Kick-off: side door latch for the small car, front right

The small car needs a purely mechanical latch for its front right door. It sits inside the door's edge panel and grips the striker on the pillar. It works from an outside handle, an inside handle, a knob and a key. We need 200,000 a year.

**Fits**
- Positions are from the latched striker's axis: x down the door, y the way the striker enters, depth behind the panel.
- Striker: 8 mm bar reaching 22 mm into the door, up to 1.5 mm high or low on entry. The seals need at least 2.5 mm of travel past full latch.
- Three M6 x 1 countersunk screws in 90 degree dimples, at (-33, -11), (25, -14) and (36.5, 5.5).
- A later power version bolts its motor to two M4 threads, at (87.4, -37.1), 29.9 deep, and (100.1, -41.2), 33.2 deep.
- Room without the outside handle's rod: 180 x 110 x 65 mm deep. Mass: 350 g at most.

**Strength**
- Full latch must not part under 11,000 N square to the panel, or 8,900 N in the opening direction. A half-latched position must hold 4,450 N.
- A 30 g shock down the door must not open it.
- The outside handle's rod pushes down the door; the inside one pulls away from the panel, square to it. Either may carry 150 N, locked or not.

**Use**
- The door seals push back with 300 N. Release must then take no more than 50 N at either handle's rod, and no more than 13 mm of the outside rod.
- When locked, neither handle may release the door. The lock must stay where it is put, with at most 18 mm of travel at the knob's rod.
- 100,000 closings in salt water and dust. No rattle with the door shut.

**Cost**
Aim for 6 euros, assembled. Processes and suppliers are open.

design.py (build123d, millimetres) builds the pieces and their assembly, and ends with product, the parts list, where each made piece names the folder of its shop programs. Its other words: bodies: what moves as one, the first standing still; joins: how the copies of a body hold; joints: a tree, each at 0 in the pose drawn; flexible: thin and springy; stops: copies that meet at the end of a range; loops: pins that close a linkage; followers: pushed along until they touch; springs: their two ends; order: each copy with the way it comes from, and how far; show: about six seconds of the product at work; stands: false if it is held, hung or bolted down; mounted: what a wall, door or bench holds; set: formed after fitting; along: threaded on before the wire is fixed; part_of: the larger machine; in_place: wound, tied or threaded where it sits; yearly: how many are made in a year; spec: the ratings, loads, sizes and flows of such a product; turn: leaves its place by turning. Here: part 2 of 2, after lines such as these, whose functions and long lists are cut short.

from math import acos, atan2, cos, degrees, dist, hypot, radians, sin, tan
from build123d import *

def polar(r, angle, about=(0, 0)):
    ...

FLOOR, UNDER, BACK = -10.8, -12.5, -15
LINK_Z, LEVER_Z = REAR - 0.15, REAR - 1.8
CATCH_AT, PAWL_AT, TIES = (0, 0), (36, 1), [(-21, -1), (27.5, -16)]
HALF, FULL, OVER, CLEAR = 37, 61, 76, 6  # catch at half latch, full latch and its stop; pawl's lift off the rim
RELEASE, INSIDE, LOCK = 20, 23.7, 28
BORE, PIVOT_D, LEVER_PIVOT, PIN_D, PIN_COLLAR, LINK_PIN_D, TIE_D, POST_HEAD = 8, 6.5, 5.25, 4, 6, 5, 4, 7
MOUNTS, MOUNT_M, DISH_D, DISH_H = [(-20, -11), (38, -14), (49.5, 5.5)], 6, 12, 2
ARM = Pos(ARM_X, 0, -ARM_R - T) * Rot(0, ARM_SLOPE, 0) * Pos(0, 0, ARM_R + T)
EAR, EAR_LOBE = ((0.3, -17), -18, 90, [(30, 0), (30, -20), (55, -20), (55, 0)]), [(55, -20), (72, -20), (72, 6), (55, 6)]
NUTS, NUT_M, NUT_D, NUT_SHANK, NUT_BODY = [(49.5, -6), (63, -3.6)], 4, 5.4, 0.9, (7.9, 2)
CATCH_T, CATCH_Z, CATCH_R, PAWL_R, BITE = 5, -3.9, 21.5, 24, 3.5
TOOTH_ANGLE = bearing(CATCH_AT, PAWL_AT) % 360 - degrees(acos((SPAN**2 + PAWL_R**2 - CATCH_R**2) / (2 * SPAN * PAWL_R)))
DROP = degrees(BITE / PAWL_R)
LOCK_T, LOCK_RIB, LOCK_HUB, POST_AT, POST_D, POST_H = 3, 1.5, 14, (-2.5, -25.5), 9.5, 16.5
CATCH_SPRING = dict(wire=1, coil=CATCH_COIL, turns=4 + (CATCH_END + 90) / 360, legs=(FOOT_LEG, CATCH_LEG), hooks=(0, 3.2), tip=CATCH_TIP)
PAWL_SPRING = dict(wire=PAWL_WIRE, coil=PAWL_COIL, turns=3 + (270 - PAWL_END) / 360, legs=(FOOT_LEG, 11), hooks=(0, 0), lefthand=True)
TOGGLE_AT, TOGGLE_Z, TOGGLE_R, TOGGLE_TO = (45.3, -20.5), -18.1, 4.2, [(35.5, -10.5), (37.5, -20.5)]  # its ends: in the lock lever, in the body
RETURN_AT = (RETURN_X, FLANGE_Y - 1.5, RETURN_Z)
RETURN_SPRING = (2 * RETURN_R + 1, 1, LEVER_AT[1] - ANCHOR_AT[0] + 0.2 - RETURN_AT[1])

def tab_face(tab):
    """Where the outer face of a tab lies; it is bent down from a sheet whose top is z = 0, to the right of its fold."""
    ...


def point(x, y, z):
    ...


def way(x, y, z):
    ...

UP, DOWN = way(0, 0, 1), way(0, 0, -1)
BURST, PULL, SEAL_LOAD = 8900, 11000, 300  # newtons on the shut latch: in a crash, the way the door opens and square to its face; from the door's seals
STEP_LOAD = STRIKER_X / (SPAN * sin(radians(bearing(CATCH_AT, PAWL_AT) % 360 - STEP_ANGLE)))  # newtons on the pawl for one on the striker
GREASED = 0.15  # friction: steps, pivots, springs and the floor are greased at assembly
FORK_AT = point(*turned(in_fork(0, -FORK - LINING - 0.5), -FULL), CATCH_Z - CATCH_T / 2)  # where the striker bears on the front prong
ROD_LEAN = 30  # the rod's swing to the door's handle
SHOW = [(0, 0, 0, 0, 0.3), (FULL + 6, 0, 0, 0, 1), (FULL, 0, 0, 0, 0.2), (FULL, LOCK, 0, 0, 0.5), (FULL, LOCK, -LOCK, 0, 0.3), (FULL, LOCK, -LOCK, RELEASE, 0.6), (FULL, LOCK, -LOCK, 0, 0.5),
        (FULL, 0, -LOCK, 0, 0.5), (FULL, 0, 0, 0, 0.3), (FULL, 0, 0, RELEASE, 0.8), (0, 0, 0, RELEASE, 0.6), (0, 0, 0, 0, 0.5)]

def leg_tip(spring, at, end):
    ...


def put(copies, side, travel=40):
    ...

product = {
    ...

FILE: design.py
    "stops": [{"joint": "catch", "at": 0, "between": ["Catch-1", "Body-1"]}, {"joint": "catch", "at": OVER, "between": ["Catch-1", "Body-1"]},
              {"joint": "pawl", "at": -DROP, "between": ["Pawl-1", "Body-1"]},
              {"joint": "release", "at": 0, "between": ["Opening lever-1", "Back plate-1"]}, {"joint": "release", "at": RELEASE, "between": ["Opening lever-1", "Tie rivet-1"]},
              {"joint": "inside", "at": 0, "between": ["Inside lever-1", "Body-1"]},
              *[{"joint": "lock", "at": at, "between": ["Lock lever-1", "Back plate-1"]} for at in (0, LOCK)],
              *[{"joint": "key", "at": at, "between": ["Key lever-1", "Lock lever-1"]} for at in (-LOCK, 0)]],

    "springs": [*[{"copy": f"{name.title()} spring-1", "from": ["frame", leg_tip(spring, at, 0)], "to": [name, leg_tip(spring, at, 1)]}
                  for name, spring, at in (("catch", CATCH_SPRING, CATCH_AT), ("pawl", PAWL_SPRING, PAWL_AT))],
                {"copy": "Return spring-1", "from": ["frame", point(*RETURN_AT)], "to": ["release", point(*(Vector(RETURN_AT) + Vector(0, RETURN_SPRING[2], 0)))]},
                {"copy": "Toggle spring-1", "from": ["lock", point(*TOGGLE_TO[0], LEVER_Z - LOCK_T)], "to": ["frame", point(*TOGGLE_TO[1], UNDER + 1.5)]}],
    "order": [{"group": "catch", "steps": [{"put": ["Catch-1"]}, {"put": ["Cladding-1"], "in_place": "poured"},  # injected round the catch in its mould
                                           put("Shaft-1", UP)]},
              {"group": "pawl", "steps": [{"put": ["Pawl-1"]}, put("Pawl pin-1", DOWN), put("Shaft-2", UP)]},
              {"group": "lever", "steps": [{"put": ["Opening lever-1"]}, put("Link pin-1", UP)]},
              {"group": "back", "steps": [{"put": ["Back plate-1"]}, put("Link-1", DOWN), put("@lever", DOWN), put("Lever rivet-1", DOWN),
                                          put("Lock lever-1", DOWN), put("Key lever-1", DOWN), put("Lock rivet-1", DOWN), put("Inside lever-1", DOWN), put("Lever rivet-2", way(0, 1, 0))]},
              {"put": ["Body-1"]}, put("Bumper-1", UP),
              put("Toggle spring-1", DOWN),  # it stands slack in the body until the back is on; with the lever locked, its other hook is then sprung into the open eye
              put("@back", DOWN, 60),
              put("Catch spring-1, Pawl spring-1", UP),  # each is wound and parked behind its post
              # Pawl and catch each go down along their stop, with the shaft through the bore; its tail is in the back plate before the lead-in loads the spring
              {**put("@pawl", UP), "turn": {"at": point(*PAWL_AT, CATCH_Z), "axis": UP, "angle": DROP}},
              put("@catch", UP),  # meanwhile the opening lever is held over, which lifts the pawl clear
              {"group": "face", "steps": [{"put": ["Face plate-1"]}, put("Collar nut-1, Collar nut-2", way(*Plane(ARM * tab_face(EAR)).z_dir))]},
              put("@face", UP, 60), put("Tie rivet-1, Tie rivet-2", DOWN, 60),
              put("Return spring-1", DOWN),  # once the shafts and ties are riveted: hooked into the lever, stretched and hooked into the flange
              put("Rod clip-1", DOWN), put("Rod-1", DOWN),
              put("Seal-1", UP)],  # a flat strip that is wrapped round the rim as it is stuck on

    "show": [{"move": {"catch": catch, "lock": lock, "key": key, "release": release, "rod": release - ROD_LEAN}, "seconds": seconds}
             for catch, lock, key, release, seconds in SHOW],
    "spec": {"grams": 310, "mates": [["Face plate-1", f"M{MOUNT_M}"], *[[f"Collar nut-{n}", f"M{NUT_M}"] for n in (1, 2)]],
             "work": [{"drive": "release", "by": "hand", "out": "pawl", "travel": CLEAR, "newtons": round(GREASED * SEAL_LOAD * STEP_LOAD * (PAWL_R + BORE / 2))}],
             "loads": [{"on": "Catch-1", "newtons": BURST, "way": way(*polar(1, -90 - FULL), 0), "at": FORK_AT},
                       {"on": "Catch-1", "newtons": PULL, "way": UP, "at": FORK_AT},
                       {"on": "Pawl-1", "newtons": round(BURST * STEP_LOAD), "way": way(*polar(-1, TOOTH_ANGLE - DROP / 2), 0),
                        "at": point(*polar(PAWL_R, TOOTH_ANGLE - DROP / 2, PAWL_AT), CATCH_Z - CATCH_T / 2)},
                       {"joint": "release", "newtons": 150}, {"joint": "inside", "newtons": 150}, {"joint": "lock", "newtons": 100}]},
}
